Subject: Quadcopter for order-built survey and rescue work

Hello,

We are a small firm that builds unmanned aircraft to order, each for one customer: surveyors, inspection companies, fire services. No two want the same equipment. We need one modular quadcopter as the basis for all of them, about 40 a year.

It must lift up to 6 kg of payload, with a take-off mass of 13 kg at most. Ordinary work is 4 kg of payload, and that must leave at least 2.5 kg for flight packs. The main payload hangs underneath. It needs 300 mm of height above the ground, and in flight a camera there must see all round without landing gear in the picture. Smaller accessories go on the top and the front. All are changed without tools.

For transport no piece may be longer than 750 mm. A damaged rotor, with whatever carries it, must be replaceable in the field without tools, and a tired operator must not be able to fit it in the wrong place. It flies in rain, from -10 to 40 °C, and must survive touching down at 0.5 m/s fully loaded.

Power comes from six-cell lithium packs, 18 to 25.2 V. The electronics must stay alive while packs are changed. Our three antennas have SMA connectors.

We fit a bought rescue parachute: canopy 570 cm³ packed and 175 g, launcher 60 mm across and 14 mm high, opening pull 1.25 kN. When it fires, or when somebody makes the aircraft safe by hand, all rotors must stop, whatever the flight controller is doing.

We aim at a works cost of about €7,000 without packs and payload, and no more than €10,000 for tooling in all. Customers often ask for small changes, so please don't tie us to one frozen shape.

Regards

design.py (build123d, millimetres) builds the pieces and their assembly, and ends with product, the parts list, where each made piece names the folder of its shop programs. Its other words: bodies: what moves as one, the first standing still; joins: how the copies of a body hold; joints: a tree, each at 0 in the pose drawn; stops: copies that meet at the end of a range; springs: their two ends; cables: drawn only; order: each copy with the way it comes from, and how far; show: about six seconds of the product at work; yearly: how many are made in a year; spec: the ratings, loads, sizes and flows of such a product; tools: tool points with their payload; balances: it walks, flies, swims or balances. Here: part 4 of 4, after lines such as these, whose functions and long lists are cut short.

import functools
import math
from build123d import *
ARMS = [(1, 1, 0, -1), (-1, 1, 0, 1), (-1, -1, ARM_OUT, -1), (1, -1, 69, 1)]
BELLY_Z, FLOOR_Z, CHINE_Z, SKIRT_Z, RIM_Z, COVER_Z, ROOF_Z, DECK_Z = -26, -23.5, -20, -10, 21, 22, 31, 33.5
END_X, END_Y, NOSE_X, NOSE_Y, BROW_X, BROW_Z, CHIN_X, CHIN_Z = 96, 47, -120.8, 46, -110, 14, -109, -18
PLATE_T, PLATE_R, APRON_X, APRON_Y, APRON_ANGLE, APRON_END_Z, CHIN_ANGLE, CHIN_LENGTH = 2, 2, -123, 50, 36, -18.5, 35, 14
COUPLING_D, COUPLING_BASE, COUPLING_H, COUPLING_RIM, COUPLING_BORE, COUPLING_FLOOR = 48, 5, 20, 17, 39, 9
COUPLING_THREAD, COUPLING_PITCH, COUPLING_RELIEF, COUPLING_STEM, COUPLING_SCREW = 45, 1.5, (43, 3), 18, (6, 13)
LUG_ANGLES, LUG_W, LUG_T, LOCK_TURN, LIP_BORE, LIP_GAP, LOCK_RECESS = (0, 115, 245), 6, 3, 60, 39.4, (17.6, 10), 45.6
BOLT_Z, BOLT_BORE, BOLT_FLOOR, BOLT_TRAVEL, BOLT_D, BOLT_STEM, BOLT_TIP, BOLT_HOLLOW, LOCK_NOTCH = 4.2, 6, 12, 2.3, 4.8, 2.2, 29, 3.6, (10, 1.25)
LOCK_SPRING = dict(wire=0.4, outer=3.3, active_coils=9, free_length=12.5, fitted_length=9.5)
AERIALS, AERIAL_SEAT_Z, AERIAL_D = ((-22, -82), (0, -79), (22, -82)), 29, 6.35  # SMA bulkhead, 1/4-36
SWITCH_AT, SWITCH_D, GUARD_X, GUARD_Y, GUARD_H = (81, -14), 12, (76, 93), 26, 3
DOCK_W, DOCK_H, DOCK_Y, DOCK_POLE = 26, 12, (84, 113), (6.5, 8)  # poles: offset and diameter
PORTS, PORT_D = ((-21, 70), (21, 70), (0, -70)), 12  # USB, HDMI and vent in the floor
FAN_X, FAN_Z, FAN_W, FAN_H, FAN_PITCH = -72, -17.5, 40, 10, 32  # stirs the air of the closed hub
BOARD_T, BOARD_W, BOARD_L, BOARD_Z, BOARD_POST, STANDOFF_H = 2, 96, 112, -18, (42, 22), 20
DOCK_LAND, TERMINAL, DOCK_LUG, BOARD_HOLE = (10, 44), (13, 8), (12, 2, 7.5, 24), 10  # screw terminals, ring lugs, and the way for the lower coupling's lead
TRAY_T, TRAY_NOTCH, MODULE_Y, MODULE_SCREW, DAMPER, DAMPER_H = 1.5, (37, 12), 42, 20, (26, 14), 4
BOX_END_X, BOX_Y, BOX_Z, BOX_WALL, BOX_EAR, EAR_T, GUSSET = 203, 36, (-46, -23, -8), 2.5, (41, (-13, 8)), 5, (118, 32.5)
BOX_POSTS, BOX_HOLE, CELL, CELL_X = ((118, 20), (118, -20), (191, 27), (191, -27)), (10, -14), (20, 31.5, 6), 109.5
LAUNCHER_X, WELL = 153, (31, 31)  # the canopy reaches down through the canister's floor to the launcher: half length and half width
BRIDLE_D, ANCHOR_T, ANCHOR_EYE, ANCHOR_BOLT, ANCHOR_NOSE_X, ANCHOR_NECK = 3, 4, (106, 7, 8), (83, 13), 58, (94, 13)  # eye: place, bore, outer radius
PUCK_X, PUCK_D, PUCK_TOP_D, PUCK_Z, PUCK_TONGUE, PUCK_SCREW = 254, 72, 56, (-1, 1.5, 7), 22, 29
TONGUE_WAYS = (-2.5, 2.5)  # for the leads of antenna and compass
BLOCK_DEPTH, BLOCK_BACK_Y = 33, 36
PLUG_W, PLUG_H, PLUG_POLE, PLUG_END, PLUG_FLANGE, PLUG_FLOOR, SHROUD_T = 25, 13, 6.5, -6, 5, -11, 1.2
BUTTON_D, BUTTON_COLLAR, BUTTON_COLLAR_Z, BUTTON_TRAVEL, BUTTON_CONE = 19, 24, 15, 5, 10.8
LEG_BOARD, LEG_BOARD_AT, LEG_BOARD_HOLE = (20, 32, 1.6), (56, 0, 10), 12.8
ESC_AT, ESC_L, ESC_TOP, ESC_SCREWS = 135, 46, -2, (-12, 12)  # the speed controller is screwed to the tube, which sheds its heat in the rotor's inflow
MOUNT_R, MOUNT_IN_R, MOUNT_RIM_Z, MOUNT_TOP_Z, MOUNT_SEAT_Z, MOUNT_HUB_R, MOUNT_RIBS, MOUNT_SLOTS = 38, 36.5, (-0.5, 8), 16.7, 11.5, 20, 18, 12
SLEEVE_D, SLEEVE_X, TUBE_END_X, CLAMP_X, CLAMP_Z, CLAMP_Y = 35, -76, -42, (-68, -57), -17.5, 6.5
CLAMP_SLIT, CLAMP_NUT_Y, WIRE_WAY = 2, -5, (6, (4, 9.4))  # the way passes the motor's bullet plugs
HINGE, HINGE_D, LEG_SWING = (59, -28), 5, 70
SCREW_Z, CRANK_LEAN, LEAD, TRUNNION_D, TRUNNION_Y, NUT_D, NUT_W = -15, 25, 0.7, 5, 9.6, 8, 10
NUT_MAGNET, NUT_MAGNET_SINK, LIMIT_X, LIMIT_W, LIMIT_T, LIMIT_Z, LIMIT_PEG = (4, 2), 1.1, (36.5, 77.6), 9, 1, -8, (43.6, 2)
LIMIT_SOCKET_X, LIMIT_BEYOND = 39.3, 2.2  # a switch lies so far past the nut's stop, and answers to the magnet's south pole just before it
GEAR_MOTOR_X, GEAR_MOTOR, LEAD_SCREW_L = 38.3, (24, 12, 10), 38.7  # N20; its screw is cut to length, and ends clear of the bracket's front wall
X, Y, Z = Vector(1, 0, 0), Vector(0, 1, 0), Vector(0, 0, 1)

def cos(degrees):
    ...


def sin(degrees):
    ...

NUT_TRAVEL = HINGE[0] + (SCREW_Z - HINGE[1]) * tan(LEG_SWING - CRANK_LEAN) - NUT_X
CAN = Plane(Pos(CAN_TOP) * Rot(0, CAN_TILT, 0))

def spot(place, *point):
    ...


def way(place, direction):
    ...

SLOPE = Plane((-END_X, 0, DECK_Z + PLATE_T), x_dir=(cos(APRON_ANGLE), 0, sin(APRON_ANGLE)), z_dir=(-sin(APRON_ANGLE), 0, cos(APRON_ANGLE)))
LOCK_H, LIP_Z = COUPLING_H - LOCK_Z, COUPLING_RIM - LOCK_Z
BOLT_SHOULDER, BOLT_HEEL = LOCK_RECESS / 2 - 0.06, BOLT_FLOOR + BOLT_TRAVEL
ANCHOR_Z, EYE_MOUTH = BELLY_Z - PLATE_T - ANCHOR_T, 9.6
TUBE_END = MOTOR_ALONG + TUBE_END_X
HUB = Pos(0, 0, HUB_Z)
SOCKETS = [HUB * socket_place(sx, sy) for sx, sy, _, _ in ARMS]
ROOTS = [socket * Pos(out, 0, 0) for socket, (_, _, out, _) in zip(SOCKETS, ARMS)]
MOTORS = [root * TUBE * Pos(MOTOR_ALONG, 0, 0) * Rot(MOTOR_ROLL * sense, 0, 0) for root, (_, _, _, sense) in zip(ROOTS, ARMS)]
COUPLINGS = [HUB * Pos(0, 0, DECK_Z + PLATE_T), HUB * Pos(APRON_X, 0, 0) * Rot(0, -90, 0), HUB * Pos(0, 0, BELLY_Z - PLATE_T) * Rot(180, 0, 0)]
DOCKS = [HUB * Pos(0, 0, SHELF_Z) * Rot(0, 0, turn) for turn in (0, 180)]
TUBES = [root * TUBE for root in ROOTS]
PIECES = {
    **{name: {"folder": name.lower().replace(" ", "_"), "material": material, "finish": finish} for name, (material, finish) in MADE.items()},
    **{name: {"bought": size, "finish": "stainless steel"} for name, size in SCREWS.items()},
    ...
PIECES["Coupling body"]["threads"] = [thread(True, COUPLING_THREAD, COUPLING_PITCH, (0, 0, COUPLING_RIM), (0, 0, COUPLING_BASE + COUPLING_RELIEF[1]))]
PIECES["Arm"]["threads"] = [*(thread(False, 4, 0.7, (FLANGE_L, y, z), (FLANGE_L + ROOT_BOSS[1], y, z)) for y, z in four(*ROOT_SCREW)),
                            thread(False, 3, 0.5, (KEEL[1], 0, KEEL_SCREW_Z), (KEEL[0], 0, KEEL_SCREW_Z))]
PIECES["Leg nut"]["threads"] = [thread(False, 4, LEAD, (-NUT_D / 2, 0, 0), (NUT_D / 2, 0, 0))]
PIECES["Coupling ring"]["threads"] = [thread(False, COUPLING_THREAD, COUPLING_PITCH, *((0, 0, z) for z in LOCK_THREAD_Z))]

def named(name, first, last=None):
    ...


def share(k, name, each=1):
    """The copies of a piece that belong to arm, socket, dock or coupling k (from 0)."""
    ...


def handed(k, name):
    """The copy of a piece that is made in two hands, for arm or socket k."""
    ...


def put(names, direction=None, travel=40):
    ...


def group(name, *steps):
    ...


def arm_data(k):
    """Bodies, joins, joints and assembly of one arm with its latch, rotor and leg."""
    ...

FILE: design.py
def hub_order():
    steps = [put("Hub frame-1"), put(named("Post insert", 1, 4) + named("Cover insert", 1, 4) + named("Board insert", 1, 4) + named("Dock insert", 1, 4), Z, 50),
             put(named("Post insert", 5, 8) + named("Floor insert", 1, 4) + ["Anchor insert-1"], -Z), put(named("Apron insert", 1, 2), SLOPE.z_dir), put(named("Box insert", 1, 4) + named("Grommet", 1, 2), X),
             put(["USB socket-1", "HDMI socket-1", "Membrane vent-1"], -Z), put(named("Panel nut", 2, 4), Z, 60), put("Fan-1", Z, 60), put(named("Fan screw", 1, 2), Z)]
    for k, socket in enumerate(SOCKETS):
        out = way(socket, X)
        steps += [put(share(k, "Block insert", 4) + share(k, "Socket gasket"), out),
                  group(f"socket {k + 1}", put(handed(k, "Socket block")), put(share(k, "Frame insert", 2), out), put(share(k, "Keeper insert", 2), -Z), put(share(k, "Arm socket"), -out)),
                  put(f"@socket {k + 1}", out), put(share(k, "Block screw", 4), out), put(share(k, "Socket frame"), out), put(share(k, "Frame screw", 2), out)]
    for k, dock in enumerate(DOCKS):
        screws = share(k, "Dock screw", 4)
        steps += [group(f"dock {k + 1}", put(share(k, "Dock shelf")), put(share(k, "Dock plug"), Z), put(screws[2:], -Z)), put(f"@dock {k + 1}", way(dock, Y)), put(screws[:2], Z, 60)]
    for k, coupling in enumerate(COUPLINGS):
        out = way(coupling, Z)
        steps.append(group(f"coupling {k + 1}", put(share(k, "Coupling body")), put(share(k, "Lock spring"), way(coupling, Y)), put(share(k, "Lock pin"), way(coupling, Y)),
                           put(share(k, "Contact block") + share(k, "Contact pins"), out), put(share(k, "Coupling ring"), out)))
    fitted = [[put(f"@coupling {k + 1}", way(coupling, Z)), put(share(k, "Coupling screw", 4), -way(coupling, Z), 15)] for k, coupling in enumerate(COUPLINGS)]
    # Every lead is plugged on the power board while the hub is open; those of the upper and the front coupling reach out of their windows, and are plugged as the top plate is offered up
    return steps + [
        put(share(2, "Coupling gasket"), -Z), group("bottom plate", put("Bottom plate-1"), put(named("Anchor nut", 1, 2), Z), *fitted[2]), put("@bottom plate", -Z),
        put(named("Belly screw", 1, 4) + named("Floor screw", 1, 4) + ["Bridle anchor-1"], -Z), put(["Anchor screw-1", *named("Anchor bolt", 1, 2)], -Z),
        group("power board", put("Power board-1"), put(named("Dock terminal", 1, 4), Z)), put("@power board", Z, 60), put(named("Standoff", 1, 4) + named("Dock lug", 1, 4), Z, 60), put(named("Terminal screw", 1, 4), Z, 60),
        put("Tail box-1", X), put(named("Box screw", 1, 4), X, 120), {"put": ["Parachute cell-1"], "path": [X * 30, Z * 70]}, put("Launcher-1", Z, 60), put(named("Launcher screw", 1, 2), -Z),
        group("parachute base", put("Parachute base-1"), put("Antenna-1", Z), {"put": ["Antenna cap-1"], "path": [Z * 6, X * 80]}, put(named("Cap screw", 1, 2), -Z)),
        put("@parachute base", Z), put(named("Base screw", 1, 4), Z),
        group("tray", put("Tray-1"), put(["Radio-1", "Satellite receiver-1", *named("Damper", 1, 4)], Z), put(named("Tray screw", 5, 8), -Z), put("Flight controller-1", Z)),
        put("@tray", Z), put(named("Tray screw", 1, 4), Z), put(["Cover gasket-1", *named("Post seal", 1, 4), *named("Small post seal", 1, 4)], Z),
        group("cover", put("Hub cover-1"), put(named("Plate insert", 1, 4) + ["Arming button-1"], Z), put(named("Aerial socket", 1, 3) + ["Panel nut-1"], -Z), put(named("Aerial nut", 1, 3), Z)),
        put("@cover", Z), *(put(share(k, "Coupling gasket"), way(coupling, Z)) for k, coupling in enumerate(COUPLINGS[:2])),
        group("top plate", put("Top plate-1"), *fitted[0], *fitted[1]), put("@top plate", (Z - X).normalized(), 90), put(named("Cup washer", 1, 8), Z),
        put(named("Post screw", 1, 4) + named("Plate screw", 1, 4) + named("Cover screw", 1, 4), Z), put(named("Apron screw", 1, 2), SLOPE.z_dir),
        put("Canopy-1", Z, 70), put("Parachute lid-1", CAN.z_dir, 90)]


def hub_joins():
    counts = {"Post": 8, "Cover": 4, "Board": 4, "Dock": 4, "Box": 4, "Block": 16, "Floor": 4, "Apron": 2, "Anchor": 1}
    # The glue is thread-locker on the keepers' screws, sealant under the couplings and round the dock plugs, and foam tape under cell and antenna
    seated = [("Hub frame-1", [copy for name, count in counts.items() for copy in named(f"{name} insert", 1, count)]),
              ("Hub cover-1", named("Plate insert", 1, 4)), ("Bottom plate-1", named("Anchor nut", 1, 2)),
              *((handed(k, "Socket block"), share(k, "Keeper", 2) + share(k, "Keeper insert", 2) + share(k, "Frame insert", 2)) for k in range(4))]
    return [*([copy, host, "press"] for host, seats in seated for copy in seats), *([f"Contact block-{n}", f"Coupling body-{n}", "glue"] for n in (1, 2, 3)),
            *([f"Coupling body-{n}", plate, "glue"] for n, plate in ((1, "Top plate-1"), (2, "Top plate-1"), (3, "Bottom plate-1"))), *([plug, "Hub frame-1", "glue"] for plug in named("Dock plug", 1, 2)),
            *([f"Keeper screw-{n}", f"Keeper insert-{n}", "glue"] for n in range(1, 9)),
            *([damper, other, "glue"] for damper in named("Damper", 1, 4) for other in ("Tray-1", "Flight controller-1")),
            *([terminal, "Power board-1", "press"] for terminal in named("Dock terminal", 1, 4)), ["Parachute cell-1", "Tail box-1", "glue"],
            ["Antenna-1", "Parachute base-1", "glue"], ["Parachute lid-1", "Parachute base-1", "snap"]]


def cable(d, colour, body, points):
    """A lead through points of one body; at each it heads from the one before to the one after."""
    points = [Vector(p) for p in points]
    ways = [((b - p).normalized() if b != p else Vector()) + ((p - a).normalized() if a != p else Vector()) for a, p, b in zip([points[0], *points], points, [*points[1:], points[-1]])]
    return {"d": d, "finish": f"{colour} rubber", "through": [[body, p, w.normalized()] for p, w in zip(points, ways)]}


def within(place, *points):
    return [spot(place, *p) for p in points]


PAD_Z = BOARD_Z + BOARD_T + 1.5


def coil(start, end, radius, first, turns):
    """Slack that lies coiled in the arm's tube."""
    steps = round(6 * turns)
    return [(start + (end - start) * n / steps, radius * cos(first + 60 * n), radius * sin(first + 60 * n)) for n in range(steps + 1)]


def arm_cables(k):
    root, socket, arm, (sx, sy, _, _) = ROOTS[k], SOCKETS[k], f"arm {k + 1}", ARMS[k]
    hand, back = sx * sy, -BLOCK_DEPTH - 6
    inlet, outlet, socket_z = ESC_AT - ESC_L / 2 - 8, ESC_AT + ESC_L / 2 + 4, ESC_TOP - 4
    leads = []
    for pole, colour in ((1, "red"), (-1, "black")):
        y, pad_y = pole * PLUG_POLE, 42 + 3.6 * pole * hand
        leads.append(cable(3.6, colour, "hub", within(socket, (back, y, 0), (-50, pole * 2.5 - hand * 11, pole * 2 - 2))
                           + within(HUB, (sx * 76, sy * (pad_y + 18), pole * 2 - 8), (sx * 58, sy * (pad_y + 1), -11.5), (sx * 36, sy * pad_y, -12))))
        leads.append(cable(3.6, colour, arm, within(root, (PLUG_END, y, -2), (6, y, -2.8), (21, y, -1.8), (36, y * 0.8, 2.6), (60, y * 0.7, 4.5), (77, y * 0.7, 13), (95, y, 27), (122, y, 44))
                           + within(TUBES[k], *coil(0, inlet - 14, 8, 90 * (1 - pole), 3), (inlet, pole * 3.6, socket_z))))
    for n, colour in ((-1, "red"), (0, "yellow"), (1, "black")):
        leads.append(cable(2.6, colour, arm, within(TUBES[k], (outlet, 6 * n, socket_z), *coil(outlet + 4, TUBE_END - 5, 6.5, 70 * n - 90, 1.5)[1:-1])
                           + within(MOTORS[k], *((x, -3.4 * n, sum(WIRE_WAY[1]) / 2) for x in (TUBE_END_X - 1, -32, -MOUNT_HUB_R)))))
    return leads + [
        cable(2.4, "grey", "hub", within(socket, (back, 0, 2), (-50, hand * 7, 4), (-66, hand * 12, 3)) + within(HUB, (sx * 42, sy * 72, -4), (sx * 29, sy * 61, -11), (sx * 23, sy * 51, PAD_Z + 1))),
        # The leg board's two supply leads and its two-core signal lead
        *(cable(d, colour, arm, within(root, (PLUG_END, 1.2, 2 + z), (3, 4, 1.5 + z), (14, 10.5, 1.5 + z), (25, 11.5, 2.5 + z), (34 - z, 11, 10), (40.5, 8.5, 14 + z), (LEG_BOARD_AT[0] - 7, 6 + z, 14)))
          for d, colour, z in ((1, "red", -1.3), (1.4, "grey", 0), (1, "black", 1.3))),
        # Throttle and telemetry run unbroken from the arm plug to the speed controller
        cable(1.8, "white", arm, within(root, (PLUG_END, -1, 2), (6, 0, 0), (21, 0, -1), (36, 0, 2.6), (60, 0, 5), (76, 0, 14), (95, 0, 31), (122, 0, 50))
              + within(TUBES[k], *coil(0, inlet - 14, 8, 90, 3), (inlet - 4, 0, 1), (inlet + 8, 0, ESC_TOP))),
        # The leg motor's two leads and its encoder's four-core lead
        *(cable(d, colour, arm, within(root, (GEAR_MOTOR_X - GEAR_MOTOR[0] - 2, y, SCREW_Z + 5 + d / 2), (19, y - 2, -7.6), (23, y - 6.5, -6), (26, y - 10.5, -1), (34, y - 10.5, 10), (40.5, y - 8.5, 13.4), (LEG_BOARD_AT[0] - 7, y - 5, 14)))
          for d, colour, y in ((1, "red", -1.5), (1.6, "white", 0), (1, "black", 1.5))),
        # The limit board's four-core lead
        cable(1.6, "grey", arm, within(root, (LIMIT_SOCKET_X, 1, LIMIT_Z + LIMIT_T + 4), (39.5, 2, 0), (39.5, 1.9, 5), (41, 1.5, 13), (46, 2, 19.5), (55, 5, 21.5), (61, 7.5, 19), (LEG_BOARD_AT[0] + 6.6, 8, 14)))]

def hub_cables():
    # The leads to the tail are potted in their grommets with silicone, which seals and grips them; it isn't drawn
    def through_tail(y, z):
        return [(104, y, z - 0.5), (END_X, y, z), (80, y * 0.9, z + 1)]

    def from_antenna(y, lift):
        return [(PUCK_X - 23, y, -3.8), (200, y, -3.8), (196, y, -3.9), (190, y, -11), (189, y - 3, -25), (183, -13 - lift, -38), (170, -25, lift - 40), (LAUNCHER_X, -29, lift - 40),
                (136, -25, lift - 40), (123, -14, lift - 36), (113, lift - hole_y, -22), *through_tail(lift - hole_y, hole_z)]

    hole_y, hole_z = BOX_HOLE
    lug_y, lug_z = DOCK_LAND[1] + DOCK_LUG[3], BOARD_Z + BOARD_T + TERMINAL[1] + DOCK_LUG[1] - DOCK_LUG[2] / 2
    poles = ((1, "red"), (-1, "black"))
    routes = [*((7.5, colour, [(pole * sy * x, sy * y, lug_z) for x, y in ((DOCK_POLE[0] + 1, DOCK_Y[0]), (DOCK_POLE[0] + 1.2, DOCK_Y[0] - 2), (DOCK_LAND[0] - 0.2, lug_y + 2), (DOCK_LAND[0], lug_y))])
                for sy in (1, -1) for pole, colour in poles),
              *((0.8, colour, [(CELL_X - 6, 14 + n * 1.2, BOX_Z[0] + BOX_WALL + CELL[2]), (END_X + 7.5, 14 + n * 1.2, ANCHOR_Z + ANCHOR_T), (END_X + 6.5, hole_y + n * 1.2, hole_z - 4), (END_X, hole_y + n * 1.2, hole_z - 1.5),
                             (88, hole_y - 1 + n * 1.2, hole_z - 1.2), (70, 5 + n * 1.2, -13), (45, 3.9 + n, PAD_Z + 1)])
                for n, colour in ((-1, "red"), (0, "black"), (1, "white"))),
              *((1.2, colour, [(LAUNCHER_X - 23, hole_y + n * 1.3, -38), (122, hole_y + n * 1.3, -35), (114, hole_y + n * 1.3, -21), *through_tail(hole_y + n * 1.3, hole_z + 1.5),
                               (45, 12.2 + n * 1.25, PAD_Z + 1)]) for n, colour in ((-1, "red"), (0, "black"), (1, "orange"))),
              (2, "black", [*from_antenna(TONGUE_WAYS[1], 1.2), (66, 8, -2), (50, 38, 10), (27, MODULE_Y, 11)]),
              (2, "grey", [*from_antenna(TONGUE_WAYS[0], -1.2), (64, -12, 0), (50, -12, 12), (34, -12, 14)]),
              *((2, "black", [(x, y, AERIAL_SEAT_Z - 11), (x, y + 4, 12), (x * 0.9, -66, 10), (x * 0.8, -MODULE_Y - 13, 10)]) for x, y in AERIALS),
              *((2.2, "grey", [(sx * 34, 0, 13), (sx * 41.5, 0, 8.5), (sx * 42.5, 1, 0), (sx * 33, 1.5, -7), (sx * 22, 0, PAD_Z + 1)]) for sx in (1, -1)),
              *((2, "grey", [(-27, sy * MODULE_Y, 12), (-34, sy * 37, 13), (-34, sy * 28, 14), (-28, sy * 21, 14)]) for sy in (1, -1)),
              *((1.4, colour, [(27, pole - MODULE_Y, 10), (42, pole - 47, 8), (44, pole - 44, -2), (28, pole - 33, -8), (8 - pole * 0.6, -31, PAD_Z + 1)]) for pole, colour in poles),
              (2.4, "grey", [(0, 0, DECK_Z + 2), (-2, 0, 30), (-10, 1, 27), (-22, 8, 27), (-22, 22, 27), (-8, 27, 27), (12, 22, 27), (27, 10, 26), (42, 7, 21), (46, 8, 3), (38, 11, -8), (26, 14, PAD_Z + 1)]),
              (2.4, "grey", [(APRON_X, 0, 0), (-112, 0, 0), (-104, 12, 2), (-97, 26, 3), (-84, 26, 3), (-81, 12, 2), (-87, -3, 1), (-87, -18, 1), (-75, -24, 0), (-62, -14, -1), (-50, -3, -4), (-44, 0, PAD_Z + 1)]),
              (2.4, "grey", [(0, 0, BELLY_Z - 2), (0, 0, -12), (-2, 0, -6.5), (-7, 0, -4.5), (-12, 0, -6.5), (-14, 0, PAD_Z + 1)]),
              *((1.2, colour, [(FAN_X + FAN_W / 2, 11 - pole * 0.6, FAN_Z + 7), (-44, 11 - pole * 0.6, PAD_Z + 1)]) for pole, colour in poles),
              *((1.2, colour, [(SWITCH_AT[0], SWITCH_AT[1] + n, DECK_Z - 16), (81, n - 17, 10), (73, n - 30, 6), (63, n - 28, 4), (58, n - 16, -6), (52, n - 7, -8), (44, n - 5, PAD_Z + 1)])
                for n, colour in ((-1.9, "white"), (-0.6, "orange"), (0.6, "red"), (1.9, "red"))),
              (2.4, "black", [(*PORTS[0], BELLY_Z + 9), (-20.5, 69, 0), (-16, 62, 17), (-12, 45, 22), (-10, 19, 22)]),
              (2.4, "black", [(*PORTS[1], BELLY_Z + 9), (20.5, 69, 0), (16, 62, 17), (15, 45, 22), (22, 22, 22.5), (22, -18, 22.5), (17, -30, 22.5), (12, -37, 17.5)])]
    return [cable(d, colour, "hub", within(HUB, *points)) for d, colour, points in routes]


def bridle():
    """The canopy's cord, spliced through the anchor's eye."""
    (x, bore, r), low, high = ANCHOR_EYE, ANCHOR_Z - BRIDLE_D / 2 - 0.2, ANCHOR_Z + ANCHOR_T + BRIDLE_D / 2
    points = [(LAUNCHER_X - WELL[0] + 2, 0, -5), (x + 10, 0, -12), (x + 3, 0, high + 3), (x + 0.5, 0, (low + high) / 2), (x + 3.5, 0, low), (x + r, 0, low - 0.2),
              (x + r + 3, 0, (low + high) / 2), (x + r + 3.5, 0, high + 4), (x + 11, 0, -13)]
    return {**cable(BRIDLE_D, "orange", "hub", within(HUB, *points)), "finish": "orange fabric"}


def lock_joints(n, coupling):
    """With its pin pushed in, the ring opens at LOCK_TURN, and comes off for cleaning."""
    pin = f"lock pin {n}"
    return [{"name": pin, "type": "slide", "on": "hub", "moves": pin, "at": spot(coupling, 0, BOLT_HEEL + 4, BOLT_Z), "axis": -way(coupling, Y), "range": [0, BOLT_TRAVEL]},
            {"name": f"lock {n}", "type": "screw", "on": "hub", "moves": f"lock {n}", "at": spot(coupling, 0, 0, COUPLING_RIM), "axis": way(coupling, Z), "pitch": COUPLING_PITCH,
             "range": [0, 360 * LIP_Z / COUPLING_PITCH], "comes_out": True, "after": {pin: BOLT_TRAVEL}, "holds_by": [f"Lock pin-{n}", f"Coupling ring-{n}"],
             **({"lifted": True} if way(coupling, Z).Z < -0.5 else {})}]


def lock_stops(n):
    return [{"joint": f"lock {n}", "at": 0, "between": [f"Coupling ring-{n}", f"Coupling body-{n}"]},
            *({"joint": f"lock pin {n}", "at": at, "between": [f"Lock pin-{n}", f"{name}-{n}"]} for at, name in ((0, "Coupling ring"), (BOLT_TRAVEL, "Coupling body")))]


def lock_spring(n, coupling):
    return {"copy": f"Lock spring-{n}", "from": ["hub", spot(coupling, 0, BOLT_FLOOR, BOLT_Z)], "to": [f"lock pin {n}", spot(coupling, 0, BOLT_FLOOR + LOCK_SPRING["fitted_length"], BOLT_Z)]}


LEG_TURNS = -NUT_TRAVEL / LEAD * 360
ARM_DATA = [arm_data(k) for k in range(len(ARMS))]


def of_arms(key):
    return [item for data in ARM_DATA for item in data[key]]


def rotors(turns):
    return {f"rotor {k + 1}": 360 * turns * sense for k, (_, _, _, sense) in enumerate(ARMS)}


def legs(at):
    return {f"lead screw {k + 1}": at for k in range(len(ARMS))}


product = {
    "name": "Modular quadcopter",
    "yearly": 40,
    "pieces": PIECES,
    "bodies": {"hub": ["Hub frame-1"], **{f"lock {n}": [f"Coupling ring-{n}"] for n in (1, 2, 3)}, **{f"lock pin {n}": [f"Lock pin-{n}"] for n in (1, 2, 3)},
               **{name: members for data in ARM_DATA for name, members in data["bodies"].items()}},
    "joins": hub_joins() + of_arms("joins"),
    "joints": of_arms("joints") + [joint for n, coupling in enumerate(COUPLINGS, 1) for joint in lock_joints(n, coupling)],
    "stops": of_arms("stops") + [stop for n in (1, 2, 3) for stop in lock_stops(n)],
    "springs": of_arms("springs") + [lock_spring(n, coupling) for n, coupling in enumerate(COUPLINGS, 1)],
    **{key: of_arms(key) for key in ("couples", "loops", "followers", "drives")},
    "tools": [{"on": "Coupling body-3", "at": spot(COUPLINGS[2], 0, 0, COUPLING_H), "payload_kg": 6}],
    "balances": True,
    # Rails. 22.2 V, 4 x 40 A (60 A peak): the two docks in parallel, where the flight packs hang with their own protection, to the power board's screw terminals (16 mm2).
    #   Each dock bears the whole 160 A and 240 A peak alone, so either pack keeps the aircraft alive; with both off it is dead.
    #   From the board on to the arm sockets and speed controllers (12 AWG), and by three phases (15 AWG) to each motor.
    # 12 V, three converters of 2 A, each proof against a short: radio and fan; the four leg boards; the couplings, behind resettable fuses (lower 2 A, upper and front 0.5 A).
    # 5 V, twice 2 A: power board to the flight controller's two inputs, and by diodes to the stop gates.
    # 3.7 V: the parachute cell to the launcher, through the arming button's second pole, so the launcher is dead and draws nothing while the button is out. The power board charges
    #   the cell with 0.25 A while its thermistor (white lead) reads 0 to 45 C, and gives the launcher's voltage and the charger's state to the flight controller, which won't take off under 3.9 V.
    # Each leg motor (0.2 A stalled) hangs on its leg board's H-bridge. It runs until the limit board's Hall switch for that end answers; only that switch reports a leg down or up.
    #   A stall, which the encoder shows, is reported as a fault. The legs move only unloaded: in flight, or with the aircraft lifted. There is no take-off until all four report down.
    # The grey looms carry throttle and leg signals from the flight controller to power board and arm connector; the white lead takes the throttle on to the speed controller.
    # Radio, satellite receiver and the compass in the tail's antenna go to the flight controller, the aerials by coaxial leads.
    # Stop: each throttle passes a gate on the power board. The latching arming button, a break in its leads, or the parachute's own trigger (orange lead) shuts all four,
    #   whatever the flight controller does, and the speed controllers stop.
    "cables": hub_cables() + [bridle()] + [lead for k in range(len(ARMS)) for lead in arm_cables(k)],
    "order": hub_order() + of_arms("order"),
    "show": [{"move": {"button 3": BUTTON_TRAVEL, "button 4": BUTTON_TRAVEL, "lock pin 1": BOLT_TRAVEL}, "seconds": 0.3},
             {"move": {"arm 3": -ARMS[2][2], "arm 4": -ARMS[3][2], "lock 1": LOCK_TURN}, "seconds": 0.9},
             {"move": {"button 3": 0, "button 4": 0, "lock 1": 0}, "seconds": 0.3},
             {"move": {**rotors(2), "lock pin 1": 0}, "seconds": 1, "steady": True},
             {"move": {**rotors(6), **legs(LEG_TURNS)}, "seconds": 2, "steady": True},
             {"move": {**rotors(10), **legs(0)}, "seconds": 2, "steady": True}],
    "spec": {"grams": 5200, "volts": 22.2,
             "work": [{"drive": "lead screw 1", "by": "motor", "out": "leg 1", "travel": LEG_SWING, "newtons": 300, "rated": 15}],
             "loads": [{"on": "Coupling body-3", "newtons": 60, "way": [0, 0, -1]}, {"on": "Motor base-1", "newtons": 70, "way": way(MOTORS[0], Z)},
                       {"on": "Dock shelf-1", "newtons": 45, "way": [0, 0, -1]}, {"joint": "leg 1", "newton_metres": 21},
                       {"on": "Foot-1", "newtons": 100, "way": way(ROOTS[0], Y)},
                       *({"on": "Bridle anchor-1", "newtons": 1250, "way": pull, "at": spot(HUB, ANCHOR_EYE[0], 0, ANCHOR_Z + ANCHOR_T / 2)} for pull in (CAN.z_dir, X))]},
}
